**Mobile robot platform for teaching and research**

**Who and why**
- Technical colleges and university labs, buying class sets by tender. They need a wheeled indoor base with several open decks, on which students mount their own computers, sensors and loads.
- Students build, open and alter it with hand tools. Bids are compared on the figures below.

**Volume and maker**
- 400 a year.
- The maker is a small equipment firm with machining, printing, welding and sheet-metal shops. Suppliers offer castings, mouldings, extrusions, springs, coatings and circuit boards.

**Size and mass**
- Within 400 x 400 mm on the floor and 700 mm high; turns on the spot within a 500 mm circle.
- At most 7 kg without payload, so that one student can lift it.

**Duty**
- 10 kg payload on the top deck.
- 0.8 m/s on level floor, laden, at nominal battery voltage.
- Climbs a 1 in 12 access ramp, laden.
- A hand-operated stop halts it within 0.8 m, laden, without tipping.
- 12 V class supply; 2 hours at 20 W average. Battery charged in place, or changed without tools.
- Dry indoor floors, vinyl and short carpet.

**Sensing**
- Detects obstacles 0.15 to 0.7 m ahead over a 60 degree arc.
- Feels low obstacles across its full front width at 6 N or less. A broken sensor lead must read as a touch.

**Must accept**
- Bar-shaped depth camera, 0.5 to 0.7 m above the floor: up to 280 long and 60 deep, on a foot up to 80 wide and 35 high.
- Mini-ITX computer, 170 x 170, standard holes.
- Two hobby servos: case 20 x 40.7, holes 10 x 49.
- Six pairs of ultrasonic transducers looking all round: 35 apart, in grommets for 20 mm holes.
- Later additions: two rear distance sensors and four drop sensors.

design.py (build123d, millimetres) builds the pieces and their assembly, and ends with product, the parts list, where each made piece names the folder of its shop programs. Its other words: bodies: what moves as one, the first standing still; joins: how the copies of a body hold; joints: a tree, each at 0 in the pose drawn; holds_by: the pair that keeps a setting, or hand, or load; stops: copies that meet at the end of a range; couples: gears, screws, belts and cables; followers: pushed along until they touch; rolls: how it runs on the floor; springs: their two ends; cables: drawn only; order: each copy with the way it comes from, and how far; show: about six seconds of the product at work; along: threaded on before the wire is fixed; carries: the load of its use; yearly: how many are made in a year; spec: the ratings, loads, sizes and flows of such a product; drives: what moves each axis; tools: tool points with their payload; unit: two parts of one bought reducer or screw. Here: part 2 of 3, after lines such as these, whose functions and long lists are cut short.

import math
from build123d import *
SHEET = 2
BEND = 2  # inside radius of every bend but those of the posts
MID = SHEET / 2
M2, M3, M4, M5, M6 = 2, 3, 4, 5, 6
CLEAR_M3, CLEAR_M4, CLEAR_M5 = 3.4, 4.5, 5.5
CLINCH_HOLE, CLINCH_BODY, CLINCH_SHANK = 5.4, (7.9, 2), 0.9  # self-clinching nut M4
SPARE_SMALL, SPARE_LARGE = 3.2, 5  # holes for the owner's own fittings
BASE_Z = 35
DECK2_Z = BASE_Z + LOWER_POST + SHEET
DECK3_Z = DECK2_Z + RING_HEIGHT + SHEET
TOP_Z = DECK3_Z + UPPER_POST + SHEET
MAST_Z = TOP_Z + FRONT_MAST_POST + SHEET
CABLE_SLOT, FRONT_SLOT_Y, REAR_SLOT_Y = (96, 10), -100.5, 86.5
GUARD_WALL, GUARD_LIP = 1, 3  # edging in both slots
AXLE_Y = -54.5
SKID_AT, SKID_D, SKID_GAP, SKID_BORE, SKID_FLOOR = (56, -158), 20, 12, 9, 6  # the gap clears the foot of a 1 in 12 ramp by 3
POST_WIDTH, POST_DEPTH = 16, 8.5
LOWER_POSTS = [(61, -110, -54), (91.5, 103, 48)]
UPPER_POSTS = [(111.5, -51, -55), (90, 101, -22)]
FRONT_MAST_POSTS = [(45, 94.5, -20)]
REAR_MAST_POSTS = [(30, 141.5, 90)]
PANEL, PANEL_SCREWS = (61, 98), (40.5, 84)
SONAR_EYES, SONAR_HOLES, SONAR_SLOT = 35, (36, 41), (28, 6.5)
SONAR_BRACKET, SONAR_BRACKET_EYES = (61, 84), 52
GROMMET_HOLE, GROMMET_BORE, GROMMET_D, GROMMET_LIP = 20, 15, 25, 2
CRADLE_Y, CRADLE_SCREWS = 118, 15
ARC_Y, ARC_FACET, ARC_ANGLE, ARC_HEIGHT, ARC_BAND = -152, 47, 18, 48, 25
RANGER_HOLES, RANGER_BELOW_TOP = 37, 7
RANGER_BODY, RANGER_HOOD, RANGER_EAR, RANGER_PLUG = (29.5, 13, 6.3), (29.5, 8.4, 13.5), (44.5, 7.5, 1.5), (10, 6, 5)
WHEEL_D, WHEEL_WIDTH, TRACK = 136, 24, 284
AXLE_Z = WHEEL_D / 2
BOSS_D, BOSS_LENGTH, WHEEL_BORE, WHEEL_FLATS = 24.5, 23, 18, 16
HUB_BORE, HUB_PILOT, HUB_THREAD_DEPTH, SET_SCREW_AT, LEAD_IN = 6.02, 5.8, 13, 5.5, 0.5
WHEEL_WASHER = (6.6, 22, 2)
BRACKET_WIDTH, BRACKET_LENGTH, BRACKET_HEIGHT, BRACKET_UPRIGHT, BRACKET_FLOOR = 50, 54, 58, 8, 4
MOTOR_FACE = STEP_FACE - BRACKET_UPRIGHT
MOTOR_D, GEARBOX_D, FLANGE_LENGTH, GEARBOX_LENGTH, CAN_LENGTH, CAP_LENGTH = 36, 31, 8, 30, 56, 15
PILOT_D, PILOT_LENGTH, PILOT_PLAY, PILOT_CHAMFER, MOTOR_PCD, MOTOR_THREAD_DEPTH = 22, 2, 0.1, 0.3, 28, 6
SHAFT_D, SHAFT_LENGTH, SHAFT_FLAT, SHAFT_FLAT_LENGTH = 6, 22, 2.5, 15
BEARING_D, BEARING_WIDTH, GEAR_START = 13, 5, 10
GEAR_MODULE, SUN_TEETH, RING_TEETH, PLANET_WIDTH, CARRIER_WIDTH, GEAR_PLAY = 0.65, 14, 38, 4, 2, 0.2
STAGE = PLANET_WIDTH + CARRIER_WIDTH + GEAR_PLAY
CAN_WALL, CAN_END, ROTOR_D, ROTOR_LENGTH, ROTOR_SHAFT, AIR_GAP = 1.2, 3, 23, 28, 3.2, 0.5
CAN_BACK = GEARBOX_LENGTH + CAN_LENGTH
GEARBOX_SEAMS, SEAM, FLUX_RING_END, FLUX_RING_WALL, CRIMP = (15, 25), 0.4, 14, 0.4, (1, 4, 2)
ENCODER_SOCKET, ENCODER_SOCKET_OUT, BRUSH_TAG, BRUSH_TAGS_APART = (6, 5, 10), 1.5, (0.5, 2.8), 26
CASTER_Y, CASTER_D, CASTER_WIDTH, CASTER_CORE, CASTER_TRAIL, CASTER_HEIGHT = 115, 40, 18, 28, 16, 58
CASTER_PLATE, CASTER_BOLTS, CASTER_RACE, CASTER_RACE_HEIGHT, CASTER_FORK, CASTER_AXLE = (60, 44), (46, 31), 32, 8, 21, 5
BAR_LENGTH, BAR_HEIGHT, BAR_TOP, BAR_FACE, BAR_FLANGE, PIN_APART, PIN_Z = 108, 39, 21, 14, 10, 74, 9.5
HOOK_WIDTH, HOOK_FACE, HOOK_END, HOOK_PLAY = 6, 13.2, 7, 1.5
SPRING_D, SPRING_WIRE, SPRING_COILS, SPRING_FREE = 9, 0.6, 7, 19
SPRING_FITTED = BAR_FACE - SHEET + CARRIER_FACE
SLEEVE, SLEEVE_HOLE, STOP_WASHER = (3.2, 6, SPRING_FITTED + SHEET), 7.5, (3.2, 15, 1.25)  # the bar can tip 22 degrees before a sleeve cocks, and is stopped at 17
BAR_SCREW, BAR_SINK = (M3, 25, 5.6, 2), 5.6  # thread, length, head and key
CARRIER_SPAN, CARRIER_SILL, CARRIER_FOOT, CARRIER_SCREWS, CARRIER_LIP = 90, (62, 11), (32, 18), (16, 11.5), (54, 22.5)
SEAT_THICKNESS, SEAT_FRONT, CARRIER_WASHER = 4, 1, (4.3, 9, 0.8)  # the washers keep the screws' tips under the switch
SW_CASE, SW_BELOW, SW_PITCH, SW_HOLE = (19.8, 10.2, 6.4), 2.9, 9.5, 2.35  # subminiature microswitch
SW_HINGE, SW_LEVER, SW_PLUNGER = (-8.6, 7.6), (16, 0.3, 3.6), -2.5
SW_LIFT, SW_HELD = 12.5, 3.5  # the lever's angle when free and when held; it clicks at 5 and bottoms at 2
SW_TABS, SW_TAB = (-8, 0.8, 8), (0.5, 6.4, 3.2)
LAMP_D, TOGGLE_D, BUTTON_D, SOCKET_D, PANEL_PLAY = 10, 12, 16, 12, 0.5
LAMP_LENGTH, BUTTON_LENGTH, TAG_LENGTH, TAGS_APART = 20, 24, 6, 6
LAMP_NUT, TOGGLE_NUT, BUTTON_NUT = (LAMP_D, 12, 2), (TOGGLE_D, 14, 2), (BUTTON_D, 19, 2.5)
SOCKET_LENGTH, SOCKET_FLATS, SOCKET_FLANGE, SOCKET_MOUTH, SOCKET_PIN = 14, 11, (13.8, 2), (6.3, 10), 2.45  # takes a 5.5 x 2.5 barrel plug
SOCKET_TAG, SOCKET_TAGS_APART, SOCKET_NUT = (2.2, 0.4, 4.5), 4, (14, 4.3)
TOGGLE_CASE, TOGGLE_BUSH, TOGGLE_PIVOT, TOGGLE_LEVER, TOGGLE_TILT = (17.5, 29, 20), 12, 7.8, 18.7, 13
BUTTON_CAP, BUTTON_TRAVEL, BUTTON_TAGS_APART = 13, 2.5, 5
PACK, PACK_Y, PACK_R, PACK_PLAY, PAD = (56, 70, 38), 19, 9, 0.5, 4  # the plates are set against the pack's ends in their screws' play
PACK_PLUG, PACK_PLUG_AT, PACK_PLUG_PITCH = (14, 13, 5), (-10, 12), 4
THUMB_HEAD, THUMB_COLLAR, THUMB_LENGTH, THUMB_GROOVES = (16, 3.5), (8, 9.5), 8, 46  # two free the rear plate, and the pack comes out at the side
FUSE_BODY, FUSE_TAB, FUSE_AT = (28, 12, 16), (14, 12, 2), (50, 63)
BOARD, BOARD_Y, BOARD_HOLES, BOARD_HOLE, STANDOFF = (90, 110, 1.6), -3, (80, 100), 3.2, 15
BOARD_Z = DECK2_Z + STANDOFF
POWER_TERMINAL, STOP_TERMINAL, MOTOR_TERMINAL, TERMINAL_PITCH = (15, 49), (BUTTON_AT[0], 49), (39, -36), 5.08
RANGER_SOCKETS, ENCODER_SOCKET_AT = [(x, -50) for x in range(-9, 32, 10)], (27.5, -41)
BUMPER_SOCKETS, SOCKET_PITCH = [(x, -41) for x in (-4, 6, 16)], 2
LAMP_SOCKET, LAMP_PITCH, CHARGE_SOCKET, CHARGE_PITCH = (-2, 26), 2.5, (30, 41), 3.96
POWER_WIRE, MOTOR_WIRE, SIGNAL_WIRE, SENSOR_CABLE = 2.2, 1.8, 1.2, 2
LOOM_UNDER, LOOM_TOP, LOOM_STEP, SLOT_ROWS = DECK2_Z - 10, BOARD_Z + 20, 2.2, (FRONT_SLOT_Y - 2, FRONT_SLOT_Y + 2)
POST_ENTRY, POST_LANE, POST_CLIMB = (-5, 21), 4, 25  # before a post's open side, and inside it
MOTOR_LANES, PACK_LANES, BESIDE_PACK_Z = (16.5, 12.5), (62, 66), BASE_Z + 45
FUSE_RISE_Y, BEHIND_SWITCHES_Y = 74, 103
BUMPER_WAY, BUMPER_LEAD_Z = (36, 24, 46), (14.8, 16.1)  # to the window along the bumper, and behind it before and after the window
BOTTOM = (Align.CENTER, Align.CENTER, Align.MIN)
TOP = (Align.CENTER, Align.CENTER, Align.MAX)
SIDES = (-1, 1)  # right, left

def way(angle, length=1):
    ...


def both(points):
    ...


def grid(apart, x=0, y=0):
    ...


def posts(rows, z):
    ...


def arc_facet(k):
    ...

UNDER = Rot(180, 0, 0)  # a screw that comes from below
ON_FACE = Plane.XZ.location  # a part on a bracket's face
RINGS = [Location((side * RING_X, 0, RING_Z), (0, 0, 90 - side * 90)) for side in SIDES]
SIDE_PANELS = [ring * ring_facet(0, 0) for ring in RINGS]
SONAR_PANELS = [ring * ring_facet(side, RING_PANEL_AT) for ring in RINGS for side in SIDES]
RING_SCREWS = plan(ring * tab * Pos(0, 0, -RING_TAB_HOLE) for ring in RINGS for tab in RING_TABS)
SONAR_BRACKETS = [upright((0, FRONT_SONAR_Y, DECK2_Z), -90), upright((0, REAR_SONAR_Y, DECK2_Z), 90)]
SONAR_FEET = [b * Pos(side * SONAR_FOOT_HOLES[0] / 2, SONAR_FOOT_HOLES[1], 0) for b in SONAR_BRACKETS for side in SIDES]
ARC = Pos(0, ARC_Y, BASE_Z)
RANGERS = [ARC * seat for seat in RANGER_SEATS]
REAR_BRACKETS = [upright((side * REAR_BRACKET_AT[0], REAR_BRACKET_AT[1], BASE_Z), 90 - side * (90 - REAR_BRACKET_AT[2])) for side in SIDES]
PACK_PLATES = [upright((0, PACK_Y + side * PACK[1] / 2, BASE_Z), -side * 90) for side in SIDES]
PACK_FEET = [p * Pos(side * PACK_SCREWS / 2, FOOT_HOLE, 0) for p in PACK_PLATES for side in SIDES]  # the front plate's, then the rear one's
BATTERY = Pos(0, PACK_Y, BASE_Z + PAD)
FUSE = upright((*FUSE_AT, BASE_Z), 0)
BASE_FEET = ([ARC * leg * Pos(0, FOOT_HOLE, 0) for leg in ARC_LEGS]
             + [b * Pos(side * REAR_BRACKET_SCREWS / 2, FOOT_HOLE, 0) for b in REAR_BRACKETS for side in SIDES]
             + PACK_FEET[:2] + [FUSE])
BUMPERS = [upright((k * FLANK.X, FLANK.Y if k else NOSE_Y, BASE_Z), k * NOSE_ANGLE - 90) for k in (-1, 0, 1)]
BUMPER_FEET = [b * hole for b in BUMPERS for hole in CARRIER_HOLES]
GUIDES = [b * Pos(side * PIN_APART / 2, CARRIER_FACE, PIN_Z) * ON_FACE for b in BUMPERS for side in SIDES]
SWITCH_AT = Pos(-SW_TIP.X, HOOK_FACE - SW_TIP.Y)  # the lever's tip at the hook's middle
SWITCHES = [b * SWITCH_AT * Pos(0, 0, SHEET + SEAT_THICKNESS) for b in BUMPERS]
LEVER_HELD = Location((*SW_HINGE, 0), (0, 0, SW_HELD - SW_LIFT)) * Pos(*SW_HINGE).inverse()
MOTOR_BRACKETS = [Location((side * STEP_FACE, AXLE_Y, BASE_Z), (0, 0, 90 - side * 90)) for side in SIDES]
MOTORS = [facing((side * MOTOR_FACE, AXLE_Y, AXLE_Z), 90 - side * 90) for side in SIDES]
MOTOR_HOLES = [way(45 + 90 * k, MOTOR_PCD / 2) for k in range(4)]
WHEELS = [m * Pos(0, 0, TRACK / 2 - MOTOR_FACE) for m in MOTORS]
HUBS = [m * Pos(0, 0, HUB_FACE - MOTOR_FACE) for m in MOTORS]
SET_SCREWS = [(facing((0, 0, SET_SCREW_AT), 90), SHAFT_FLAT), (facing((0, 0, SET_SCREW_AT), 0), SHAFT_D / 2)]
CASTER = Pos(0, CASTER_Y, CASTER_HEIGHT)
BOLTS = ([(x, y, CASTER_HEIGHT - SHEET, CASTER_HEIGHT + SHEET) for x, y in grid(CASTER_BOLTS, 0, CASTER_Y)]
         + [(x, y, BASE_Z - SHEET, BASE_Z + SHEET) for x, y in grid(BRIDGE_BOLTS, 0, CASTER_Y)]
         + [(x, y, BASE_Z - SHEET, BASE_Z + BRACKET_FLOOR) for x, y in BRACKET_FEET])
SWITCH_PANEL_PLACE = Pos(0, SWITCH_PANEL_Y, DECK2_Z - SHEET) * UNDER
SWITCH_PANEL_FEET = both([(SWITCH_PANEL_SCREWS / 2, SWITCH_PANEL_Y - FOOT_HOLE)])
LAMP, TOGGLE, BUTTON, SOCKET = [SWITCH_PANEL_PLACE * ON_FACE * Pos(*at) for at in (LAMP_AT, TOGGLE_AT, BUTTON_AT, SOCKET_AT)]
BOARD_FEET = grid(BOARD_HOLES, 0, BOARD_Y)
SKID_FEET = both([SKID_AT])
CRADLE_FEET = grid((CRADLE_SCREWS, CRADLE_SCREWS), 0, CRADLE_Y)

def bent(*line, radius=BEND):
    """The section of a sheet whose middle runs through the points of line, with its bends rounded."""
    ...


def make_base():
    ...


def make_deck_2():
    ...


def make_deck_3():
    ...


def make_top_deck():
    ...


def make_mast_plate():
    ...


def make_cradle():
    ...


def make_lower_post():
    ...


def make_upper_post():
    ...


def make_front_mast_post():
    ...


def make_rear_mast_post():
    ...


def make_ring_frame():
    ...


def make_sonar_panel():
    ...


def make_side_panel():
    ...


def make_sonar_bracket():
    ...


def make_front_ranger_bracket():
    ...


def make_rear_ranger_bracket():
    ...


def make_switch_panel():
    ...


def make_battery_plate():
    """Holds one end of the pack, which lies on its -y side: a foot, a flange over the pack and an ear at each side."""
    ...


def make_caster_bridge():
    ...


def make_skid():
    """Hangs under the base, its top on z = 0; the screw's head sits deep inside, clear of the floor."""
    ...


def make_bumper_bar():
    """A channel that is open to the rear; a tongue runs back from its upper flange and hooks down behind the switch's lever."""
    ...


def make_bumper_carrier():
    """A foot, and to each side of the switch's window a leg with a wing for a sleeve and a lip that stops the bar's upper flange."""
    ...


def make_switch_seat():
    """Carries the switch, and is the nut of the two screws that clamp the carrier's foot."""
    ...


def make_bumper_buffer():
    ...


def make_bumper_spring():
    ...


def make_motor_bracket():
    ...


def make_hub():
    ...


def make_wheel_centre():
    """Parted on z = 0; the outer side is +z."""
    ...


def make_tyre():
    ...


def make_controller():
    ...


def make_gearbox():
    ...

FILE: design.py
def make_output_bearing():
    with BuildPart() as bearing:
        Cylinder(BEARING_D / 2, BEARING_WIDTH, align=TOP)
        Hole(SHAFT_D / 2 + 0.02)
        with BuildSketch(Plane.XY, Plane.XY.offset(0.3 - BEARING_WIDTH)):  # shields
            Circle(BEARING_D / 2 - 1)
            Circle(SHAFT_D / 2 + 1, mode=Mode.SUBTRACT)
        extrude(amount=-0.3, mode=Mode.SUBTRACT)
    return bearing.part


def make_planet_carrier():
    """A stage's disc below z = 0, its three planets behind it, and in front the sun of the next stage."""
    with BuildPart() as carrier:
        Cylinder(GEAR_MODULE * RING_TEETH / 2 - 0.05, CARRIER_WIDTH, align=TOP)
        with Locations((0, 0, -CARRIER_WIDTH)):
            with PolarLocations(GEAR_MODULE * (RING_TEETH + SUN_TEETH) / 4, 3):
                Cylinder(GEAR_MODULE * (RING_TEETH - SUN_TEETH) / 4 - 0.1, PLANET_WIDTH, align=TOP)
        Cylinder(GEAR_MODULE * SUN_TEETH / 2, PLANET_WIDTH, align=BOTTOM)
    return carrier.part


def make_output_shaft():
    with BuildPart() as shaft:
        with Locations((0, 0, -GEAR_START - GEAR_PLAY)):
            add(make_planet_carrier())
            Cylinder(BEARING_D, PLANET_WIDTH, align=BOTTOM, mode=Mode.SUBTRACT)
            Cylinder(SHAFT_D / 2, SHAFT_LENGTH + GEAR_START + GEAR_PLAY, align=BOTTOM)
        chamfer(shaft.edges().group_by(Axis.Z)[-1], LEAD_IN)
        with Locations((0, SHAFT_FLAT, SHAFT_LENGTH)):
            Box(SHAFT_D, SHAFT_D, SHAFT_FLAT_LENGTH, align=(Align.CENTER, Align.MIN, Align.MAX), mode=Mode.SUBTRACT)
    return shaft.part


def make_motor_can():
    with BuildPart() as can:
        with Locations((0, 0, -GEARBOX_LENGTH)):
            Cylinder(MOTOR_D / 2, CAN_LENGTH, align=TOP)
        fillet(can.edges().group_by(Axis.Z)[-1], 1.5)
        with BuildSketch(Plane.XY.offset(-CAN_BACK)):  # the can shows behind its flux ring
            Circle(MOTOR_D / 2)
            Circle(MOTOR_D / 2 - FLUX_RING_WALL, mode=Mode.SUBTRACT)
        extrude(amount=FLUX_RING_END, mode=Mode.SUBTRACT)
        with Locations((0, 0, -CAN_BACK)):
            with PolarLocations(MOTOR_D / 2 - FLUX_RING_WALL, 4):  # crimps that hold the end plate
                Box(*CRIMP, align=BOTTOM, mode=Mode.SUBTRACT)
            with GridLocations(BRUSH_TAGS_APART, 0, 2, 1):  # the motor's own solder tags reach through the cap
                Box(*BRUSH_TAG, CAP_LENGTH, align=TOP)
        with Locations((0, 0, -GEARBOX_LENGTH - CAN_END)):
            Cylinder(MOTOR_D / 2 - CAN_WALL, CAN_LENGTH - 2 * CAN_END, align=TOP, mode=Mode.SUBTRACT)
        with BuildSketch(Plane.XY.offset(-GEARBOX_LENGTH - 3 * CAN_END)):  # two field magnets
            Circle(MOTOR_D / 2 - CAN_WALL)
            Circle(ROTOR_D / 2 + AIR_GAP, mode=Mode.SUBTRACT)
            Rectangle(MOTOR_D, ROTOR_D / 3, mode=Mode.SUBTRACT)
        extrude(amount=-ROTOR_LENGTH)
        with Locations((0, 0, 2 * CAN_END - CAN_BACK)):  # two brushes
            with GridLocations(MOTOR_D / 2 + CAN_END, 0, 2, 1):
                Box(MOTOR_D / 2 - 2 * CAN_END + 1, CAN_END, 2 * CAN_END)
        Hole(ROTOR_SHAFT / 2 + 0.03)
    return can.part


def make_motor_rotor():
    pinion = -GEAR_START - GEAR_PLAY - 3 * STAGE
    with BuildPart() as rotor:
        with Locations((0, 0, pinion)):
            Cylinder(GEAR_MODULE * SUN_TEETH / 2, PLANET_WIDTH, align=BOTTOM)
            Cylinder(ROTOR_SHAFT / 2, CAN_BACK + pinion + 8, align=TOP)
        with BuildSketch(Plane.XY.offset(-GEARBOX_LENGTH - 3 * CAN_END)):  # five-pole armature
            Circle(ROTOR_D / 2)
            with PolarLocations(ROTOR_D / 2, 5):
                Rectangle(CAN_END, 1.5, mode=Mode.SUBTRACT)
        extrude(amount=-ROTOR_LENGTH)
        with Locations((0, 0, -GEARBOX_LENGTH - 3 * CAN_END - ROTOR_LENGTH / 2)):  # winding heads
            Cylinder(ROTOR_D / 2 - 2, ROTOR_LENGTH + 8)
        with Locations((0, 0, CAN_END + GEAR_PLAY - CAN_BACK)):  # commutator
            Cylinder(3.9, 9, align=BOTTOM)
        with Locations((0, 0, -CAN_BACK - 5)):  # the encoder's 26-pole magnet
            Cylinder(8, 3, align=TOP)
    return rotor.part


def make_encoder_board():
    with BuildPart() as board:
        with Locations((0, 0, -CAN_BACK)):
            Cylinder(MOTOR_D / 2 - 2, 1.6, align=TOP)
            Hole(ROTOR_SHAFT)
            with GridLocations(BRUSH_TAGS_APART, 0, 2, 1):
                Hole(ROTOR_SHAFT / 2)
            with PolarLocations(9.5, 2, 45, 180):  # two Hall sensors
                Box(1.5, 4, 8, align=TOP)
    return board.part


def make_encoder_cap():
    with BuildPart() as cap:
        with Locations((0, 0, -CAN_BACK)):
            Cylinder(MOTOR_D / 2, CAP_LENGTH, align=TOP)
        fillet(cap.edges().group_by(Axis.Z)[0], 1.5)
        with Locations((0, -MOTOR_D / 2 - ENCODER_SOCKET_OUT, -CAN_BACK - CAP_LENGTH / 2)):  # the encoder's four-way keyed socket
            Box(*ENCODER_SOCKET, align=(Align.CENTER, Align.MIN, Align.CENTER))
        with Locations((0, 0, -CAN_BACK)):
            Cylinder(MOTOR_D / 2 - 1.5, CAP_LENGTH - 1.5, align=TOP, mode=Mode.SUBTRACT)
            with GridLocations(0, BRUSH_TAGS_APART, 1, 2):
                Hole(ROTOR_SHAFT / 2, CAP_LENGTH)
    return cap.part


# ---------------------------------------------------------------- bought: caster (the plate's top on z = 0, the wheel trails at +y)

CASTER_WHEEL_AT = Location((0, CASTER_TRAIL, CASTER_D / 2 - CASTER_HEIGHT), (0, 90, 0))


def make_caster_plate():
    crown = 2 * SHEET + CASTER_RACE_HEIGHT
    with BuildPart() as plate:
        with BuildSketch():
            RectangleRounded(*CASTER_PLATE, 5)
        extrude(amount=-SHEET)
        with GridLocations(*CASTER_BOLTS, 2, 2):
            Hole(CLEAR_M5 / 2)
        with Locations((0, 0, -SHEET)):
            Cone(0.46 * CASTER_RACE, 0.36 * CASTER_RACE, CASTER_RACE_HEIGHT / 2 - 0.1, align=TOP)
            Cylinder(4, crown, align=TOP)
        with Locations((0, 0, -crown - 0.1)):
            Cylinder(5.5, SHEET, align=TOP)
    return plate.part


def make_caster_fork():
    top = -SHEET - CASTER_RACE_HEIGHT
    flank = CASTER_FORK / 2 + MID
    with BuildPart() as fork:
        extrude(Plane.XZ * bent((-flank, -CASTER_HEIGHT), (-flank, top - MID), (flank, top - MID), (flank, -CASTER_HEIGHT)), CASTER_D, both=True)
        with BuildSketch(Plane.YZ):
            Polygon((-CASTER_RACE / 2, top), (-CASTER_RACE / 2, top - 6), (CASTER_TRAIL - 5, CASTER_D / 2 - CASTER_HEIGHT - 4.9),
                    (CASTER_TRAIL + 6.9, CASTER_D / 2 - CASTER_HEIGHT + 1), (CASTER_RACE / 2, top), align=None)
            with Locations((CASTER_TRAIL, CASTER_D / 2 - CASTER_HEIGHT)):
                Circle(7.1)
        extrude(amount=CASTER_D, both=True, mode=Mode.INTERSECT)
        with Locations((0, 0, top)):  # lower ball race
            Cone(CASTER_RACE / 2, 0.46 * CASTER_RACE, CASTER_RACE_HEIGHT / 2, align=BOTTOM)
        Cylinder(4.05, 2 * (CASTER_RACE_HEIGHT + 3 * SHEET), mode=Mode.SUBTRACT)
        with Locations(CASTER_WHEEL_AT):  # riveted axle
            Cylinder(CASTER_AXLE / 2, CASTER_FORK)
            with Locations(*[(0, 0, side * (flank + SHEET)) for side in SIDES]):
                Cylinder(CASTER_AXLE - 0.5, SHEET)
    return fork.part


def make_caster_core():
    with BuildPart() as core:
        Cylinder(CASTER_CORE / 2, CASTER_WIDTH)
        Cylinder(CASTER_CORE / 2 + 2, CASTER_WIDTH / 3)  # keys the tread
        Cylinder(CASTER_AXLE, CASTER_FORK - 0.4)
        Hole(CASTER_AXLE / 2 + 0.05)
    return core.part


def make_caster_tread():
    with BuildPart() as tread:
        Cylinder(CASTER_D / 2, CASTER_WIDTH)
        fillet(tread.edges().filter_by(GeomType.CIRCLE), 4)
        add(make_caster_core(), mode=Mode.SUBTRACT)
        Hole(CASTER_CORE / 2)
    return tread.part


# ---------------------------------------------------------------- bought: sensors, switches and supply

def make_ranger():
    with BuildPart() as ranger:
        with BuildSketch():
            SlotOverall(*RANGER_EAR[:2])
            with GridLocations(RANGER_HOLES, 0, 2, 1):
                Circle(SPARE_SMALL / 2, mode=Mode.SUBTRACT)
        extrude(amount=RANGER_EAR[2])
        Box(*RANGER_BODY, align=BOTTOM)
        Box(*RANGER_HOOD, align=BOTTOM)
        with BuildSketch(Plane.XY.offset(RANGER_HOOD[2])):  # windows of the emitter and the receiver
            with Locations((-10, 0)):
                Circle(3)
            with Locations((7, 0)):
                RectangleRounded(12, 6, 1)
        extrude(amount=-1, mode=Mode.SUBTRACT)
    return ranger.part


def make_ranger_plug():
    with BuildPart() as plug:
        with Locations((0, -RANGER_BODY[1] / 2, MID)):
            Box(*RANGER_PLUG, align=(Align.CENTER, Align.MAX, Align.MIN))
        with Locations((0, -RANGER_BODY[1] / 2, MID + RANGER_PLUG[2])):  # its key
            Box(2, 2 * RANGER_PLUG[1], 1.6, mode=Mode.SUBTRACT)
    return plug.part


def make_microswitch():
    top = SW_CASE[1] - SW_BELOW
    with BuildPart() as case:
        with Locations((0, top - SW_CASE[1] / 2, 0)):
            Box(*SW_CASE, align=BOTTOM)
        chamfer(case.edges().filter_by(Axis.Z), 0.4)
        with GridLocations(SW_PITCH, 0, 2, 1):
            Hole(SW_HOLE / 2)
        with Locations((SW_PLUNGER, top - 1.4, SW_CASE[2] / 2)):  # the plunger's guide
            Box(2.9, 2.8, 2.1, mode=Mode.SUBTRACT)
        with Locations((*SW_HINGE, SW_CASE[2] / 2)):
            Cylinder(0.65, SW_LEVER[2] + 0.2, mode=Mode.SUBTRACT)
    return case.part


def make_microswitch_lever():
    under = (SW_PLUNGER - SW_HINGE[0]) * math.tan(math.radians(SW_LIFT)) + SW_HINGE[1] - 0.1
    with BuildPart() as lever:
        with Locations(Location((*SW_HINGE, SW_CASE[2] / 2), (0, 0, SW_LIFT))):
            Cylinder(0.6, SW_LEVER[2])
            Box(*SW_LEVER, align=(Align.MIN, Align.CENTER, Align.CENTER))
        with Locations(Location((SW_PLUNGER, under, SW_CASE[2] / 2), (90, 0, 0))):  # the plunger follows the lever
            Cylinder(1, under - (SW_CASE[1] - SW_BELOW - 1), align=BOTTOM)
    return lever.part


def make_microswitch_tabs():
    with BuildPart() as tabs:
        with Locations(*[(x, -SW_BELOW - SW_TAB[1] / 2, SW_CASE[2] / 2) for x in SW_TABS]):
            Box(*SW_TAB)
    return tabs.part


def panel_fitting(d, bezel, height, length, tags, apart):
    """A threaded barrel behind z = 0 with its bezel in front and its tags at its end."""
    with BuildPart() as fitting:
        Cylinder(bezel / 2, height, align=BOTTOM)
        chamfer(fitting.edges().group_by(Axis.Z)[-1], 0.6)
        Cylinder(d / 2, length, align=TOP)
        with Locations((0, 0, -length)):
            with GridLocations(apart, 0, tags, 1):
                Box(0.8, 2.8, TAG_LENGTH, align=TOP)
    return fitting.part


def make_lamp():
    with BuildPart() as lamp:
        add(panel_fitting(LAMP_D, LAMP_D + 2, 2, LAMP_LENGTH, 2, TAGS_APART))
        with Locations((0, 0, 2)):
            Cylinder(LAMP_D / 2 - 0.5, 3, align=BOTTOM)
        fillet(lamp.edges().group_by(Axis.Z)[-1], 2.5)
    return lamp.part


def make_stop_switch():
    with BuildPart() as switch:
        add(panel_fitting(BUTTON_D, BUTTON_D + 3, 4, BUTTON_LENGTH, 3, BUTTON_TAGS_APART))
        with Locations((0, 0, -2 * BUTTON_TRAVEL)):
            Cylinder(BUTTON_CAP / 2 + 0.05, BUTTON_LENGTH, align=BOTTOM, mode=Mode.SUBTRACT)
            Cylinder(BUTTON_CAP / 2 + 0.6, BUTTON_TRAVEL + 1, align=BOTTOM, mode=Mode.SUBTRACT)
    return switch.part


def make_stop_button():
    with BuildPart() as button:
        with Locations((0, 0, -BUTTON_TRAVEL)):
            Cylinder(BUTTON_CAP / 2, 10, align=BOTTOM)
            Cylinder(BUTTON_CAP / 2 + 0.5, 1, align=BOTTOM)
        fillet(button.edges().group_by(Axis.Z)[-1], 1.5)
    return button.part


def make_charging_socket():
    with BuildPart() as socket:
        Cylinder(SOCKET_D / 2, SOCKET_LENGTH, align=TOP)
        Box(SOCKET_D, SOCKET_FLATS, 2 * SOCKET_LENGTH, mode=Mode.INTERSECT)
        Cylinder(SOCKET_FLANGE[0] / 2, SOCKET_FLANGE[1], align=BOTTOM)
        chamfer(socket.edges().group_by(Axis.Z)[-1], 0.5)
        with Locations((0, 0, SOCKET_FLANGE[1])):
            Cylinder(SOCKET_MOUTH[0] / 2, SOCKET_MOUTH[1], align=TOP, mode=Mode.SUBTRACT)
    return socket.part


def make_socket_contacts():
    with BuildPart() as contacts:
        with Locations((0, 0, SOCKET_FLANGE[1] - SOCKET_MOUTH[1])):
            Cylinder(SOCKET_PIN / 2, SOCKET_MOUTH[1] - 1, align=BOTTOM)
        fillet(contacts.edges().group_by(Axis.Z)[-1], 0.3 * SOCKET_PIN)
        with Locations((0, 0, -SOCKET_LENGTH)):
            with GridLocations(0, SOCKET_TAGS_APART, 1, 3):
                Box(*SOCKET_TAG, align=TOP)
        with Locations(Location((0, 0, -SOCKET_LENGTH - 0.65 * SOCKET_TAG[2]), (90, 0, 0))):  # the wires' eyes
            Hole(0.28 * SOCKET_TAG[0])
    return contacts.part


def make_socket_nut():
    with BuildPart() as body:
        with BuildSketch(Plane.XY.offset(-SHEET)):
            RegularPolygon(SOCKET_NUT[0] / 2, 6, major_radius=False, rotation=30)
            Circle(SOCKET_D / 2 + 0.02, mode=Mode.SUBTRACT)
        extrude(amount=-SOCKET_NUT[1])
    return body.part


def make_toggle_bush():
    """Seats behind the panel on z = 0."""
    with BuildPart() as bush:
        Box(*TOGGLE_CASE[:2], 0.6, align=TOP)
        Cylinder(TOGGLE_D / 2, TOGGLE_BUSH, align=BOTTOM)
        chamfer(bush.edges().group_by(Axis.Z)[-1], 0.8)
        with Locations((0, 0, TOGGLE_PIVOT - 0.4 * TOGGLE_D)):
            Cylinder(0.36 * TOGGLE_D + 0.05, TOGGLE_BUSH, align=BOTTOM, mode=Mode.SUBTRACT)
    return bush.part


def make_toggle_case():
    with BuildPart() as case:
        with Locations((0, 0, -0.6)):
            Box(*TOGGLE_CASE[:2], TOGGLE_CASE[2] - 0.6, align=TOP)
        chamfer(case.edges().group_by(Axis.Z)[0], 1)
        with Locations((0, 0, -TOGGLE_CASE[2])):
            with GridLocations(0, 2 * TAGS_APART, 1, 2):
                Box(6.3, 0.8, TAG_LENGTH, align=TOP)
    return case.part


def make_toggle_lever():
    with BuildPart() as lever:
        with Locations(Location((0, 0, TOGGLE_PIVOT), (-TOGGLE_TILT, 0, 0))):
            Sphere(0.36 * TOGGLE_D)
            Cone(2, 2.9, TOGGLE_LEVER, align=BOTTOM)
            with Locations((0, 0, TOGGLE_LEVER)):
                Sphere(3)
    return lever.part


def make_battery():
    with BuildPart() as pack:
        with BuildSketch(Plane.XZ):
            RectangleRounded(PACK[0], PACK[2], PACK_R, align=(Align.CENTER, Align.MIN))
        extrude(amount=PACK[1] / 2, both=True)
        ends = pack.faces().sort_by(Axis.Y)
        fillet(ends[0].edges() + ends[-1].edges(), BEND + 0.5)
    return pack.part


def make_battery_plug():
    with BuildPart() as plug:
        with BuildSketch(Plane.YZ.offset(PACK[0] / 2)) as section:
            with Locations(PACK_PLUG_AT):
                Rectangle(*PACK_PLUG[1:])
            chamfer(section.vertices().group_by(Axis.X)[-1], 1.5)  # its key
        extrude(amount=PACK_PLUG[0])
    return plug.part


def make_battery_pad():
    with BuildPart() as pad:
        Box(PACK[0] - 2 * PACK_R, PACK[1] - 2 * PACK_R, PAD, align=BOTTOM)
    return pad.part


def make_fuse_holder():
    with BuildPart() as holder:
        Box(*FUSE_TAB, align=BOTTOM)
        with Locations((-FUSE_TAB[0] / 2, 0, 0)):
            Box(*FUSE_BODY, align=(Align.MAX, Align.CENTER, Align.MIN))
        fillet(holder.edges().group_by(Axis.Z)[-1], 2)
        Hole(CLEAR_M4 / 2)
    return holder.part


def make_grommet():
    with BuildPart() as grommet:
        with Locations((0, 0, GROMMET_LIP / 2), (0, 0, -SHEET - GROMMET_LIP / 2)):
            Cylinder(GROMMET_D / 2, GROMMET_LIP)
        fillet(grommet.edges().filter_by(GeomType.CIRCLE), 0.4 * GROMMET_LIP)
        Cylinder(GROMMET_HOLE / 2, SHEET, align=TOP)
        Hole(GROMMET_BORE / 2)
    return grommet.part


def make_slot_edging():
    with BuildPart() as edging:
        with BuildSketch(Plane.XY, Plane.XY.offset(-SHEET - GUARD_WALL)):
            SlotOverall(*[size + 2 * GUARD_LIP for size in CABLE_SLOT])
        extrude(amount=GUARD_WALL)
        with BuildSketch():
            SlotOverall(*CABLE_SLOT)
        extrude(amount=-SHEET)
        with BuildSketch():
            SlotOverall(*[size - 2 * GUARD_WALL for size in CABLE_SLOT])
        extrude(amount=2 * SHEET, both=True, mode=Mode.SUBTRACT)
    return edging.part


# ---------------------------------------------------------------- bought: fasteners

def hex_key(across):
    with BuildSketch() as socket:
        RegularPolygon(across / 2, 6, major_radius=False)
    return socket.sketch


def button_screw(d, length):
    head, height, key = {M3: (5.7, 1.65, 2), M4: (7.6, 2.2, 2.5), M6: (10.5, 3.3, 4)}[d]
    with BuildPart() as screw:
        with BuildSketch(Plane.XZ):
            with BuildLine():
                Polyline((0.22 * head, height), (0, height), (0, -length), (0.4 * d, -length), (d / 2, 0.1 * d - length), (d / 2, 0), (head / 2, 0), (head / 2, 0.15 * height))
                RadiusArc((0.22 * head, height), (head / 2, 0.15 * height), 0.6 * head)
            make_face()
        revolve(axis=Axis.Z)
        extrude(Pos(0, 0, height) * hex_key(key), -0.6 * height, mode=Mode.SUBTRACT)
    return screw.part


def cap_screw(d, length, head, key):
    with BuildPart() as screw:
        Cylinder(head / 2, d, align=BOTTOM)
        Cylinder(d / 2, length, align=TOP)
        ends = screw.edges().filter_by(GeomType.CIRCLE).sort_by(Axis.Z)
        chamfer([ends[0], ends[-1]], 0.1 * d)
        extrude(Pos(0, 0, d) * hex_key(key), -0.55 * d, mode=Mode.SUBTRACT)
    return screw.part


def countersunk_screw(d, length, head, key):
    with BuildPart() as screw:
        Cone(d / 2, head / 2, (head - d) / 2, align=TOP)
        Cylinder(d / 2, length, align=TOP)
        chamfer(screw.edges().group_by(Axis.Z)[0], 0.1 * d)
        extrude(hex_key(key), -0.4 * d, mode=Mode.SUBTRACT)
    return screw.part


def make_thumb_screw():
    with BuildPart() as screw:
        with Locations((0, 0, THUMB_COLLAR[1])):
            Cylinder(THUMB_HEAD[0] / 2, THUMB_HEAD[1], align=TOP)
            chamfer(screw.edges().filter_by(GeomType.CIRCLE), 0.4)
            with PolarLocations(THUMB_HEAD[0] / 2, THUMB_GROOVES):  # straight knurl
                Box(0.6, 0.6, THUMB_HEAD[1], rotation=(0, 0, 45), align=TOP, mode=Mode.SUBTRACT)
        Cylinder(THUMB_COLLAR[0] / 2, THUMB_COLLAR[1], align=BOTTOM)
        Cylinder(M4 / 2, THUMB_LENGTH, align=TOP)
        chamfer(screw.edges().group_by(Axis.Z)[0], 0.4)
    return screw.part


def make_set_screw():
    with BuildPart() as screw:
        Cylinder(M4 / 2, 8, align=TOP)
        chamfer(screw.edges().group_by(Axis.Z)[0], 0.5)
        extrude(hex_key(2), -2.3, mode=Mode.SUBTRACT)
    return screw.part


def nut(d, across, height, collar=0):
    with BuildPart() as body:
        extrude(hex_key(across), height)
        if collar:
            with Locations((0, 0, height)):
                Cone(0.47 * across, 0.4 * across, collar, align=BOTTOM)
        Hole(d / 2)
    return body.part


def make_clinch_nut():
    with BuildPart() as body:
        Cylinder(CLINCH_BODY[0] / 2, CLINCH_BODY[1], align=BOTTOM)
        Cylinder(CLINCH_HOLE / 2, CLINCH_SHANK, align=TOP)
        Hole(M4 / 2)
    return body.part


def make_standoff(across=5.5):
    with BuildPart() as standoff:
        Cylinder(0.59 * across, STANDOFF, align=BOTTOM)
        chamfer(standoff.edges().filter_by(GeomType.CIRCLE), 0.08 * across)
        extrude(Rot(0, 0, 30) * hex_key(across), STANDOFF, mode=Mode.INTERSECT)
        Hole(M3 / 2)
    return standoff.part


def washer(bore, outside, thickness):
    with BuildPart() as ring:
        Cylinder(outside / 2, thickness, align=BOTTOM)
        Hole(bore / 2)
    return ring.part


FLAT_WASHER, SPRING_WASHER = (5.3, 10, 1), (5.1, 9.2, 1.2)
POST_ROWS = [(LOWER_POSTS, BASE_Z, DECK2_Z), (UPPER_POSTS, DECK3_Z, TOP_Z), (REAR_MAST_POSTS, DECK3_Z, MAST_Z), (FRONT_MAST_POSTS, TOP_Z, MAST_Z)]
PANELS = [SONAR_PANELS[0], SIDE_PANELS[0], SONAR_PANELS[1], SONAR_PANELS[2], SIDE_PANELS[1], SONAR_PANELS[3]]
SONAR_FACES = [p * Pos(0, 0, SHEET) for p in SONAR_PANELS] + [b * ON_FACE * Pos(0, SONAR_BRACKET_EYES) for b in SONAR_BRACKETS]
BEHIND_PANEL = Pos(0, 0, -SHEET)
RANGER_SCREWS = [place * Pos(side * RANGER_HOLES / 2, 0, 0) for place in RANGERS for side in SIDES]

if __name__ == "__main__":
    m4_screw, m3_screw, m4_nut = button_screw(M4, 8), button_screw(M3, 8), nut(M4, 7, 3.2)
    lower_post, upper_post, front_mast_post, rear_mast_post = make_lower_post(), make_upper_post(), make_front_mast_post(), make_rear_mast_post()
    ring_frame, sonar_panel, side_panel, sonar_bracket, grommet = make_ring_frame(), make_sonar_panel(), make_side_panel(), make_sonar_bracket(), make_grommet()
    rear_bracket, ranger, ranger_plug, battery_plate = make_rear_ranger_bracket(), make_ranger(), make_ranger_plug(), make_battery_plate()
    motor_bracket, hub, wheel_centre, tyre = make_motor_bracket(), make_hub(), make_wheel_centre(), make_tyre()
    gearbox, output_bearing, output_shaft, planet_carrier = make_gearbox(), make_output_bearing(), make_output_shaft(), make_planet_carrier()
    motor_can, motor_rotor, encoder_board, encoder_cap = make_motor_can(), make_motor_rotor(), make_encoder_board(), make_encoder_cap()
    bumper_bar, bumper_buffer, bumper_carrier, bumper_spring = make_bumper_bar(), make_bumper_buffer(), make_bumper_carrier(), make_bumper_spring()
    bar_screw, guide_sleeve, stop_washer, switch_seat = countersunk_screw(*BAR_SCREW), washer(*SLEEVE), washer(*STOP_WASHER), make_switch_seat()
    microswitch, microswitch_lever, microswitch_tabs = make_microswitch(), make_microswitch_lever(), make_microswitch_tabs()
    bolt, flat_washer, spring_washer, lock_nut = cap_screw(M5, 16, 8.5, 4), washer(*FLAT_WASHER), washer(*SPRING_WASHER), nut(M5, 8, 4.7, 1.5)
    motor_screw, set_screw, wheel_screw, wheel_washer = button_screw(M3, 12), make_set_screw(), button_screw(M6, 12), washer(*WHEEL_WASHER)
    carrier_washer, switch_screw, thumb_screw, slot_edging = washer(*CARRIER_WASHER), cap_screw(M2, 10, 3.8, 1.5), make_thumb_screw(), make_slot_edging()
    m3_lock_nut, clinch_nut, standoff = nut(M3, 5.5, 2.4, 1.6), make_clinch_nut(), make_standoff()
    skid, skid_screw = make_skid(), button_screw(M4, 12)
    assembly = Compound(children=[
        Location((0, 0, BASE_Z - SHEET)) * make_base(),  # Base-1
        Location((0, 0, DECK2_Z - SHEET)) * make_deck_2(),  # Second deck-1
        Location((0, 0, DECK3_Z - SHEET)) * make_deck_3(),  # Third deck-1
        Location((0, 0, TOP_Z - SHEET)) * make_top_deck(),  # Top deck-1
        Location((0, 0, MAST_Z - SHEET)) * make_mast_plate(),  # Mast plate-1
        Location((0, CRADLE_Y, MAST_Z)) * make_cradle(),  # Cradle-1
        *[Pos(x, y, MAST_Z + SHEET) * m4_screw for x, y in CRADLE_FEET],  # Cradle screw, thread lock
        *[Pos(x, y, MAST_Z - SHEET) * UNDER * m4_nut for x, y in CRADLE_FEET],  # Cradle nut
        *[place * lower_post for place in posts(LOWER_POSTS, BASE_Z)],  # Lower post
        *[place * upper_post for place in posts(UPPER_POSTS, DECK3_Z)],  # Upper post
        *[place * front_mast_post for place in posts(FRONT_MAST_POSTS, TOP_Z)],  # Front mast post
        *[place * rear_mast_post for place in posts(REAR_MAST_POSTS, DECK3_Z)],  # Rear mast post
        *[Pos(x, y, foot - SHEET) * UNDER * m4_screw for rows, foot, head in POST_ROWS for x, y in both(rows)],  # Post foot screw, thread lock
        *[Pos(x, y, head) * m4_screw for rows, foot, head in POST_ROWS for x, y in both(rows)],  # Post head screw, thread lock
        *[place * ring_frame for place in RINGS],  # Ring frame

        *[Pos(x, y, DECK2_Z - SHEET) * UNDER * m4_screw for x, y in RING_SCREWS],  # Ring foot screw, thread lock
        *[Pos(x, y, DECK3_Z) * m4_screw for x, y in RING_SCREWS],  # Ring head screw, thread lock
        *[place * sonar_panel for place in SONAR_PANELS],  # Sonar panel
        *[place * side_panel for place in SIDE_PANELS],  # Side panel
        *[place * Pos(x, y, SHEET) * m4_screw for place in PANELS for x, y in grid(PANEL_SCREWS)],  # Panel screw, thread lock
        *[place * sonar_bracket for place in SONAR_BRACKETS],  # Sonar bracket
        *[place * Pos(0, 0, -SHEET) * UNDER * m4_screw for place in SONAR_FEET],  # Sonar bracket screw, thread lock
        *[place * Pos(0, 0, SHEET) * m4_nut for place in SONAR_FEET],  # Sonar bracket nut
        *[place * Pos(side * SONAR_EYES / 2, 0, 0) * grommet for place in SONAR_FACES for side in SIDES],  # Grommet
        ARC * make_front_ranger_bracket(),  # Front ranger bracket-1
        *[place * rear_bracket for place in REAR_BRACKETS],  # Rear ranger bracket
        *[place * battery_plate for place in PACK_PLATES],  # Battery plate
        *[place * Pos(0, 0, -SHEET) * UNDER * m4_screw for place in BASE_FEET],  # Base screw, thread lock
        *[place * Pos(0, 0, SHEET) * m4_nut for place in BASE_FEET],  # Base nut
        *[place * Pos(0, 0, SHEET) * thumb_screw for place in PACK_FEET[2:]],  # Thumb screw
        *[place * Pos(0, 0, -SHEET) * UNDER * clinch_nut for place in PACK_FEET[2:]],  # Clinch nut
        *[Pos(x, y, BASE_Z - SHEET) * skid for x, y in SKID_FEET],  # Skid
        *[Pos(x, y, BASE_Z - SHEET - SKID_FLOOR) * UNDER * skid_screw for x, y in SKID_FEET],  # Skid screw, thread lock
        *[Pos(x, y, BASE_Z) * m4_nut for x, y in SKID_FEET],  # Skid nut
        *[place * ranger for place in RANGERS],  # Infrared ranger
        *[place * ranger_plug for place in RANGERS],  # Ranger plug
        *[place * Pos(0, 0, RANGER_EAR[2]) * m3_screw for place in RANGER_SCREWS],  # Ranger screw
        *[place * BEHIND_PANEL * UNDER * m3_lock_nut for place in RANGER_SCREWS],  # Ranger lock nut
        *[place * motor_bracket for place in MOTOR_BRACKETS],  # Motor bracket
        Location((0, CASTER_Y, BASE_Z)) * make_caster_bridge(),  # Caster bridge-1
        *[Pos(x, y, head) * UNDER * bolt for x, y, head, seat in BOLTS],  # Bolt
        *[Pos(x, y, seat) * flat_washer for x, y, head, seat in BOLTS],  # Flat washer
        *[Pos(x, y, seat + FLAT_WASHER[2]) * spring_washer for x, y, head, seat in BOLTS],  # Spring washer
        *[Pos(x, y, seat + FLAT_WASHER[2] + SPRING_WASHER[2]) * lock_nut for x, y, head, seat in BOLTS],  # Lock nut
        *[place * gearbox for place in MOTORS],  # Gearbox
        *[place * Pos(0, 0, z) * output_bearing for place in MOTORS for z in (PILOT_LENGTH, BEARING_WIDTH - GEAR_START)],  # Output bearing
        *[place * output_shaft for place in MOTORS],  # Output shaft
        *[place * Pos(0, 0, -GEAR_START - GEAR_PLAY - STAGE) * planet_carrier for place in MOTORS],  # Second carrier
        *[place * Pos(0, 0, -GEAR_START - GEAR_PLAY - 2 * STAGE) * planet_carrier for place in MOTORS],  # First carrier
        *[place * motor_can for place in MOTORS],  # Motor stator
        *[place * motor_rotor for place in MOTORS],  # Motor rotor
        *[place * encoder_board for place in MOTORS],  # Encoder
        *[place * Rot(0, 0, side * 90) * encoder_cap for side, place in zip(SIDES, MOTORS)],  # Encoder cap
        *[place * Pos(hole.X, hole.Y, BRACKET_UPRIGHT) * motor_screw for place in MOTORS for hole in MOTOR_HOLES],  # Motor screw, thread lock
        *[place * hub for place in HUBS],  # Hub
        *[place * at * Pos(0, 0, reach + 8) * set_screw for place in HUBS for at, reach in SET_SCREWS],  # Set screw, thread lock
        *[place * wheel_centre for place in WHEELS],  # Wheel centre
        *[place * tyre for place in WHEELS],  # Tyre
        *[place * Pos(0, 0, BOSS_LENGTH - WHEEL_WIDTH / 2) * wheel_washer for place in WHEELS],  # Wheel washer
        *[place * Pos(0, 0, BOSS_LENGTH - WHEEL_WIDTH / 2 + WHEEL_WASHER[2]) * wheel_screw for place in WHEELS],  # Wheel screw, thread lock
        CASTER * make_caster_plate(),  # Caster plate-1
        CASTER * make_caster_fork(),  # Caster fork-1
        CASTER * CASTER_WHEEL_AT * make_caster_core(),  # Caster core-1
        CASTER * CASTER_WHEEL_AT * make_caster_tread(),  # Caster tread-1
        *[place * bumper_carrier for place in BUMPERS],  # Bumper carrier
        *[place * bumper_bar for place in BUMPERS],  # Bumper bar
        *[place * bumper_buffer for place in BUMPERS],  # Bumper buffer
        *[place * BEHIND_PANEL * guide_sleeve for place in GUIDES],  # Guide sleeve
        *[place * bumper_spring for place in GUIDES],  # Bumper spring
        *[place * Pos(0, 0, SPRING_FITTED + SHEET) * bar_screw for place in GUIDES],  # Bar screw
        *[place * BEHIND_PANEL * UNDER * stop_washer for place in GUIDES],  # Stop washer
        *[place * BEHIND_PANEL * UNDER * Pos(0, 0, STOP_WASHER[2]) * m3_lock_nut for place in GUIDES],  # Bar lock nut
        *[place * Pos(0, 0, -SHEET) * UNDER * carrier_washer for place in BUMPER_FEET],  # Carrier washer
        *[place * Pos(0, 0, -SHEET - CARRIER_WASHER[2]) * UNDER * m4_screw for place in BUMPER_FEET],  # Carrier screw, thread lock
        *[place * Pos(0, 0, SHEET) * switch_seat for place in BUMPERS],  # Switch seat
        *[place * microswitch for place in SWITCHES],  # Microswitch
        *[place * LEVER_HELD * microswitch_lever for place in SWITCHES],  # Microswitch lever
        *[place * microswitch_tabs for place in SWITCHES],  # Microswitch terminals
        *[place * Pos(side * SW_PITCH / 2, 0, SW_CASE[2]) * switch_screw for place in SWITCHES for side in SIDES],  # Microswitch screw, thread lock
        *[Pos(0, y, DECK2_Z) * slot_edging for y in (FRONT_SLOT_Y, REAR_SLOT_Y)],  # Slot edging
        Location((0, PACK_Y, BASE_Z)) * make_battery_pad(),  # Battery pad-1
        BATTERY * make_battery(),  # Battery-1
        BATTERY * make_battery_plug(),  # Battery plug-1
        FUSE * make_fuse_holder(),  # Fuse holder-1
        SWITCH_PANEL_PLACE * make_switch_panel(),  # Switch panel-1
        *[Pos(x, y, DECK2_Z) * m4_screw for x, y in SWITCH_PANEL_FEET],  # Switch panel screw, thread lock
        *[Pos(x, y, DECK2_Z - 2 * SHEET) * UNDER * m4_nut for x, y in SWITCH_PANEL_FEET],  # Switch panel nut
        LAMP * make_lamp(),  # Power lamp-1
        LAMP * BEHIND_PANEL * UNDER * nut(*LAMP_NUT),  # Lamp nut-1
        SOCKET * make_charging_socket(),  # Charging socket-1
        SOCKET * make_socket_contacts(),  # Charging socket contacts-1
        SOCKET * make_socket_nut(),  # Socket nut-1
        BUTTON * make_stop_switch(),  # Stop switch-1
        BUTTON * make_stop_button(),  # Stop button-1
        BUTTON * BEHIND_PANEL * UNDER * nut(*BUTTON_NUT),  # Stop switch nut-1
        TOGGLE * BEHIND_PANEL * make_toggle_bush(),  # Main switch bush-1
        TOGGLE * BEHIND_PANEL * make_toggle_case(),  # Main switch-1
        TOGGLE * BEHIND_PANEL * make_toggle_lever(),  # Main switch lever-1
        TOGGLE * nut(*TOGGLE_NUT),  # Main switch nut-1
        Location((0, BOARD_Y, BOARD_Z)) * make_controller(),  # Controller-1
        *[Pos(x, y, DECK2_Z) * standoff for x, y in BOARD_FEET],  # Standoff
        *[Pos(x, y, DECK2_Z - SHEET) * UNDER * m3_screw for x, y in BOARD_FEET],  # Standoff screw, thread lock
        *[Pos(x, y, BOARD_Z + BOARD[2]) * m3_screw for x, y in BOARD_FEET],  # Board screw, thread lock
    ])


# ---------------------------------------------------------------- the product

UP, DOWN = [0, 0, 1], [0, 0, -1]
GEARMOTOR = ("planetary gearbox 51:1 with suppressed brushed DC motor 36 mm (a capacitor from each brush to the can), 12 V, 146 rpm, 0.98 N m, "
             "3.6 A stalled, and two-channel Hall encoder, 13 pulses a turn")
CASTER_UNIT = "swivel castor, top plate 60 x 44, 40 x 18 polyurethane, 25 kg"
RANGER_UNIT = "infrared distance sensor GP2Y0A21, 100 to 800 mm, 5 V 30 mA"
MICROSWITCH = "subminiature microswitch with lever, 20 x 10, 5 A, solder"
TOGGLE_UNIT = "toggle switch M12, on-off, SPST, 15 A 12 V DC"
SOCKET_UNIT = "DC barrel socket, panel 5.5 x 2.5, M12, 24 V 5 A"
PACK_UNIT = "Li-ion battery pack 3S2P 11.1 V 5.2 Ah, with protection board, 10k thermistor and keyed three-pole plug MR30 (plus, minus, thermistor)"
STOP_UNIT = "latching push button 16 mm, red, changeover, breaks 10 A 12 V DC"


def xyz(v):
    return [round(c, 3) + 0.0 for c in v]


def spot(place, x=0, y=0, z=0):
    return xyz((place * Pos(x, y, z)).position)


def toward(place, x=0, y=0, z=1):
    return [round(c, 6) + 0.0 for c in (place * Pos(x, y, z)).position - place.position]


def copies(name, first, last=None):
    return [f"{name}-{k}" for k in range(first, (last or first) + 1)]


def put(names, side, travel=30):
    return {"put": names, "from": side, "travel": travel}


def made(folder, material, finish):
    return {"folder": folder, "material": material, "finish": finish}


def bought(name, material, finish, grams, **more):
    return {"bought": name, "material": material, "finish": finish, "grams": grams, **more}


def thread(male, d, pitch, z0, z1, x=0, y=0):
    return {"male": male, "d": d, "pitch": pitch, "from": xyz((x, y, z0)), "to": xyz((x, y, z1))}


def fastener(size, finish="zinc steel"):
    return {"bought": size, "finish": finish}


def panel_nut(size, pitch, grams):
    d, across, height = size
    return bought(f"thin panel nut M{d}x{pitch}, hexagon {across}, {height} thick, brass", "brass", "nickel", grams, threads=[thread(False, d, pitch, 0, height)])


def bolted(first, last):
    """Four M5 bolts from below, each with its washer, spring washer and lock nut on top."""
    return [put(copies("Bolt", first, last), DOWN, 60)] + [put(copies(name, first, last), UP) for name in ("Flat washer", "Spring washer", "Lock nut")]


def drive_steps(k, side):
    out, tilt = [side, 0, 0], 25
    motor = [f"{name}-{k}" for name in ("Gearbox", "Output shaft", "Second carrier", "First carrier", "Motor stator", "Motor rotor", "Encoder", "Encoder cap")]
    return [
        {**put(motor + copies("Output bearing", 2 * k - 1, 2 * k), xyz((-side * way(tilt).X, 0, way(tilt).Y)), 150),
         "turn": {"at": [side * MOTOR_FACE, AXLE_Y, AXLE_Z + 30], "axis": [0, side, 0], "angle": tilt}},
        put(copies("Motor screw, thread lock", 4 * k - 3, 4 * k), out, 60),
        put([f"Hub-{k}"], out, 60), *[put([name], toward(HUBS[k - 1] * at), 20) for name, (at, reach) in zip(copies("Set screw, thread lock", 2 * k - 1, 2 * k), SET_SCREWS)],
        {"group": f"wheel {k}", "steps": [{"put": [f"Wheel centre-{k}"]}, put([f"Tyre-{k}"], out)]},  # the tyre is moulded on, not pushed on
        put([f"@wheel {k}"], out, 60), put([f"Wheel washer-{k}"], out), put([f"Wheel screw, thread lock-{k}"], out)]


def bumper_steps(k, place):
    out, back, pair = toward(place, 0, -1, 0), toward(place, 0, 1, 0), (2 * k - 1, 2 * k)
    past_wing = (CARRIER_SPAN - PIN_APART + SPRING_D + 1) / 2  # a spring comes down beside the carrier's wing, goes into the bar from behind and slides to its seat
    return [
        put([f"Bumper carrier-{k}"], UP),
        {"group": f"switch {k}", "steps": [{"put": [f"Switch seat-{k}"]}, put([f"Microswitch-{k}", f"Microswitch lever-{k}", f"Microswitch terminals-{k}"], UP),
                                           put(copies("Microswitch screw, thread lock", *pair), UP)]},
        put([f"@switch {k}"], back, 20), put(copies("Carrier washer", *pair), DOWN), put(copies("Carrier screw, thread lock", *pair), DOWN),
        {"group": f"bar {k}", "steps": [{"put": [f"Bumper bar-{k}"]}, put([f"Bumper buffer-{k}"], back)]},
        {**put([f"@bar {k}"], UP, 40), "turn": {"at": spot(place, 0, HOOK_FACE, HOOK_END), "axis": toward(place, -1, 0, 0), "angle": 10}},
        *[{"put": [name], "path": [toward(place, side * past_wing, 0, 0), toward(place, 0, BAR_FLANGE, 0), [0, 0, BAR_HEIGHT]]} for name, side in zip(copies("Bumper spring", *pair), SIDES)],
        put(copies("Guide sleeve", *pair), back, 20), put(copies("Bar screw", *pair), out),
        put(copies("Stop washer", *pair), back, 10), put(copies("Bar lock nut", *pair), back, 10)]


def panel_steps(k, name, place):
    return [put([name], toward(place)), put(copies("Panel screw, thread lock", 4 * k - 3, 4 * k), toward(place))]


def lead(d, colour, *corners):
    """A cable on the frame through these corners, each rounded to a little over three diameters."""
    points = [Vector(*c) for c in corners]
    ways = [(b - a).normalized() for a, b in zip(points, points[1:])]
    through = [(points[0], ways[0])]
    for point, before, after in zip(points[1:], ways, ways[1:]):
        back = 3.3 * d * math.tan(math.radians(before.get_angle(after)) / 2)
        through += [(point - before * back, before), (point + after * back, after)] if back > 0.2 else []
    return {"d": d, "finish": f"{colour} plastic", "through": [["frame", xyz(p), xyz(w)] for p, w in [*through, (points[-1], ways[-1])]]}


def to_socket(x, y, slot, z):
    """Rises from z through a slot of deck 2 and drops into a socket of the controller."""
    return [(x, slot, z), (x, slot, LOOM_TOP), (x, BOARD_Y + y, LOOM_TOP), (x, BOARD_Y + y, SOCKET_Z)]


def to_terminal(terminal, pole, z):
    x = terminal[0] + pole * TERMINAL_PITCH
    return [(x, REAR_SLOT_Y, z), (x, REAR_SLOT_Y, TERMINAL_Z), (x, BOARD_Y + terminal[1], TERMINAL_Z)]


def to_charger(pole, z):
    return to_socket(CHARGE_SOCKET[0] + (pole - 1.5) * CHARGE_PITCH, CHARGE_SOCKET[1], REAR_SLOT_Y, z)


def motor_lead(side, pole, colour):
    """It rises between the motors, passes under the controller and turns back into the terminal at its side."""
    tag = spot(MOTORS[side > 0], side * SIDES[-1 - pole] * BRUSH_TAGS_APART / 2, 0, -CAN_BACK - CAP_LENGTH)
    x, y, z = side * MOTOR_LANES[pole], BOARD_Y + MOTOR_TERMINAL[1] + (pole - 0.5) * TERMINAL_PITCH, DECK2_Z + 6
    turn = side * (BOARD[0] / 2 + 8)
    return lead(MOTOR_WIRE, colour, tag, (side, tag[1], AXLE_Z), (side, tag[1], LOOM_UNDER), (x, SLOT_ROWS[1], LOOM_UNDER), (x, SLOT_ROWS[1], z),
                (x, y, z), (turn, y, z), (turn, y, TERMINAL_Z), (side * MOTOR_TERMINAL[0], y, TERMINAL_Z))


def encoder_lead(side):
    x, y, z = side * (MOTOR_FACE - CAN_BACK - CAP_LENGTH / 2), AXLE_Y + MOTOR_D / 2 + ENCODER_SOCKET_OUT, LOOM_UNDER - LOOM_STEP
    return lead(SENSOR_CABLE, "black", (x, y, AXLE_Z), (x, y + 7, AXLE_Z), (x, y + 7, z), *to_socket(side * ENCODER_SOCKET_AT[0], ENCODER_SOCKET_AT[1], SLOT_ROWS[1], z))


def from_ranger(k):
    """Its diameter, its way from the plug through the window on the inner side of the bracket's leg, and its socket."""
    facet, out, window = ARC * arc_facet(k), -MID - RANGER_PLUG[2] / 2, -math.copysign(ARC_FACET / 2 + 5, k) if k else 0
    plug, z = spot(RANGERS[k + 2], 0, -RANGER_BODY[1] / 2 - RANGER_PLUG[1], -out), ARC_HEIGHT - ARC_BAND - SENSOR_CABLE - k % 2 * LOOM_STEP
    front = [spot(facet, x, out, z) for x in ((0, window) if k else (0,))]
    return SENSOR_CABLE, [plug, *front, spot(facet, window, 12, z)], RANGER_SOCKETS[k + 2]


def from_bumper(k, pole):
    """From the common or the normally open tag, over the switch; those of the side bumpers go through the ranger bracket's outer windows."""
    place, z = BUMPERS[k + 1], BUMPER_LEAD_Z[pole]
    x, y, _ = spot(SWITCH_AT, SW_TABS[pole], 1.5 - SW_BELOW - SW_TAB[1])
    front = [spot(place, x, y, SHEET + SEAT_THICKNESS + (SW_CASE[2] + SW_TAB[2]) / 2), spot(place, x, y, z), spot(place, x, BUMPER_WAY[1 if k else 2], z)]
    front += [spot(place, -k * BUMPER_WAY[0], back, z) for back in BUMPER_WAY[1:] if k]
    return SIGNAL_WIRE, front, (BUMPER_SOCKETS[k + 1][0] + (pole - 0.5) * SOCKET_PITCH, BUMPER_SOCKETS[k + 1][1])


def up_front_post(side, *leads):
    """The leads rise side by side in a front post and leave it one under the other for the front slot."""
    place, cables, edge = posts(LOWER_POSTS, BASE_Z)[side > 0], [], SHEET + 0.5 - POST_WIDTH / 2
    outer_first, inward = sorted(-side * socket[0] for *_, socket in leads), Vector(*toward(place, -1, 0, 0))
    for k, (d, front, (x, y)) in enumerate(leads):
        lane, low = side * (edge + d / 2), ARC_HEIGHT - ARC_BAND - SENSOR_CABLE - k * LOOM_STEP
        high = LOOM_UNDER - (1 + outer_first.index(-side * x)) * LOOM_STEP
        top = Vector(*spot(place, POST_LANE, lane, high - BASE_Z))
        cables.append(lead(d, "black", *front, spot(place, POST_ENTRY[0], -side * POST_ENTRY[1], low), spot(place, POST_ENTRY[0], lane, low),
                           spot(place, POST_LANE, lane, low + POST_CLIMB), top, top + inward * ((SLOT_ROWS[0] - top.Y) / inward.Y), *to_socket(x, y, SLOT_ROWS[0], high)))
        edge += d + 0.2
    return cables


def from_pack(pole, x):
    """Leaves the pack's plug sideways as far as x; pole 1 is plus, 0 minus and -1 the thermistor."""
    pin = spot(BATTERY, PACK[0] / 2 + PACK_PLUG[0], PACK_PLUG_AT[0] + pole * PACK_PLUG_PITCH, PACK_PLUG_AT[1])
    return [pin, (x, pin[1], pin[2])]


def beside_pack(pole, z):
    """Runs back past the fuse and rises to z under the rear slot, clear of the pack's way out."""
    pin, (x, y, low) = from_pack(pole, PACK_LANES[-pole])
    return [pin, (x, y, low), (x, REAR_SLOT_Y, low), (x, REAR_SLOT_Y, z)]


def to_tag(x, tag):
    return [(x, BEHIND_SWITCHES_Y, tag[2]), (tag[0], BEHIND_SWITCHES_Y, tag[2]), tag]


def from_tag(place, x, y, depth):
    """Leaves a tag behind the switch panel, straight forward."""
    return [spot(place, x, y, -depth), spot(place, x, y, -depth - 5)]


ALUMINIUM, STEEL, PLATE_STEEL, ORANGE, BLACK = "aluminium 5052-H32", "steel DC01", "mild steel S235", "#f47f35 paint", "black paint"
NAMES = ("right", "left")
BUMPER_NAMES = ("right bumper", "front bumper", "left bumper")
PANEL_NAMES = ("Sonar panel-1", "Side panel-1", "Sonar panel-2", "Sonar panel-3", "Side panel-2", "Sonar panel-4")
GEAR_TRAIN = [("wheel", "Output shaft"), ("second stage", "Second carrier"), ("first stage", "First carrier"), ("rotor", "Motor rotor")]
REAR, FRONT = [0, 1, 0], [0, -1, 0]
ALONG_LEVER = Vector(*toward(TOGGLE * Rot(-TOGGLE_TILT, 0, 0))) * 25
SOCKET_Z, TERMINAL_Z = BOARD_Z + BOARD[2] + 2, BOARD_Z + BOARD[2] + 3
FUSE_LEAD = FUSE_BODY[2] - 4
TOGGLE_TAG, BUTTON_TAG, LAMP_TAG = SHEET + TOGGLE_CASE[2] + TAG_LENGTH, BUTTON_LENGTH + TAG_LENGTH, LAMP_LENGTH + TAG_LENGTH
FUSE_IN, FUSE_OUT = [spot(FUSE, -FUSE_TAB[0] / 2 - along, 0, FUSE_LEAD) for along in (FUSE_BODY[0], 0)]
TOGGLE_CHARGE, TOGGLE_IN = [spot(TOGGLE, side * 1.5, TAGS_APART, -TOGGLE_TAG) for side in SIDES]  # two leads share this tag
TOGGLE_OUT = from_tag(TOGGLE, 0, -TAGS_APART, TOGGLE_TAG)
CHARGE_TAGS = [spot(SOCKET, 0, y, -SOCKET_LENGTH - SOCKET_TAG[2]) for y in (0, SOCKET_TAGS_APART)]

product = {
    "name": "HCR multi-deck",
    "yearly": 400,
    "pieces": {
        "Base": made("base", ALUMINIUM, ORANGE),
        "Second deck": made("deck_2", ALUMINIUM, ORANGE),
        "Third deck": made("deck_3", ALUMINIUM, ORANGE),
        "Top deck": made("top_deck", ALUMINIUM, ORANGE),
        "Mast plate": made("mast_plate", ALUMINIUM, ORANGE),
        "Cradle": made("cradle", ALUMINIUM, ORANGE),
        "Sonar panel": made("sonar_panel", ALUMINIUM, ORANGE),
        "Side panel": made("side_panel", ALUMINIUM, ORANGE),
        "Sonar bracket": made("sonar_bracket", ALUMINIUM, ORANGE),
        "Front ranger bracket": made("front_ranger_bracket", ALUMINIUM, ORANGE),
        "Rear ranger bracket": made("rear_ranger_bracket", ALUMINIUM, ORANGE),
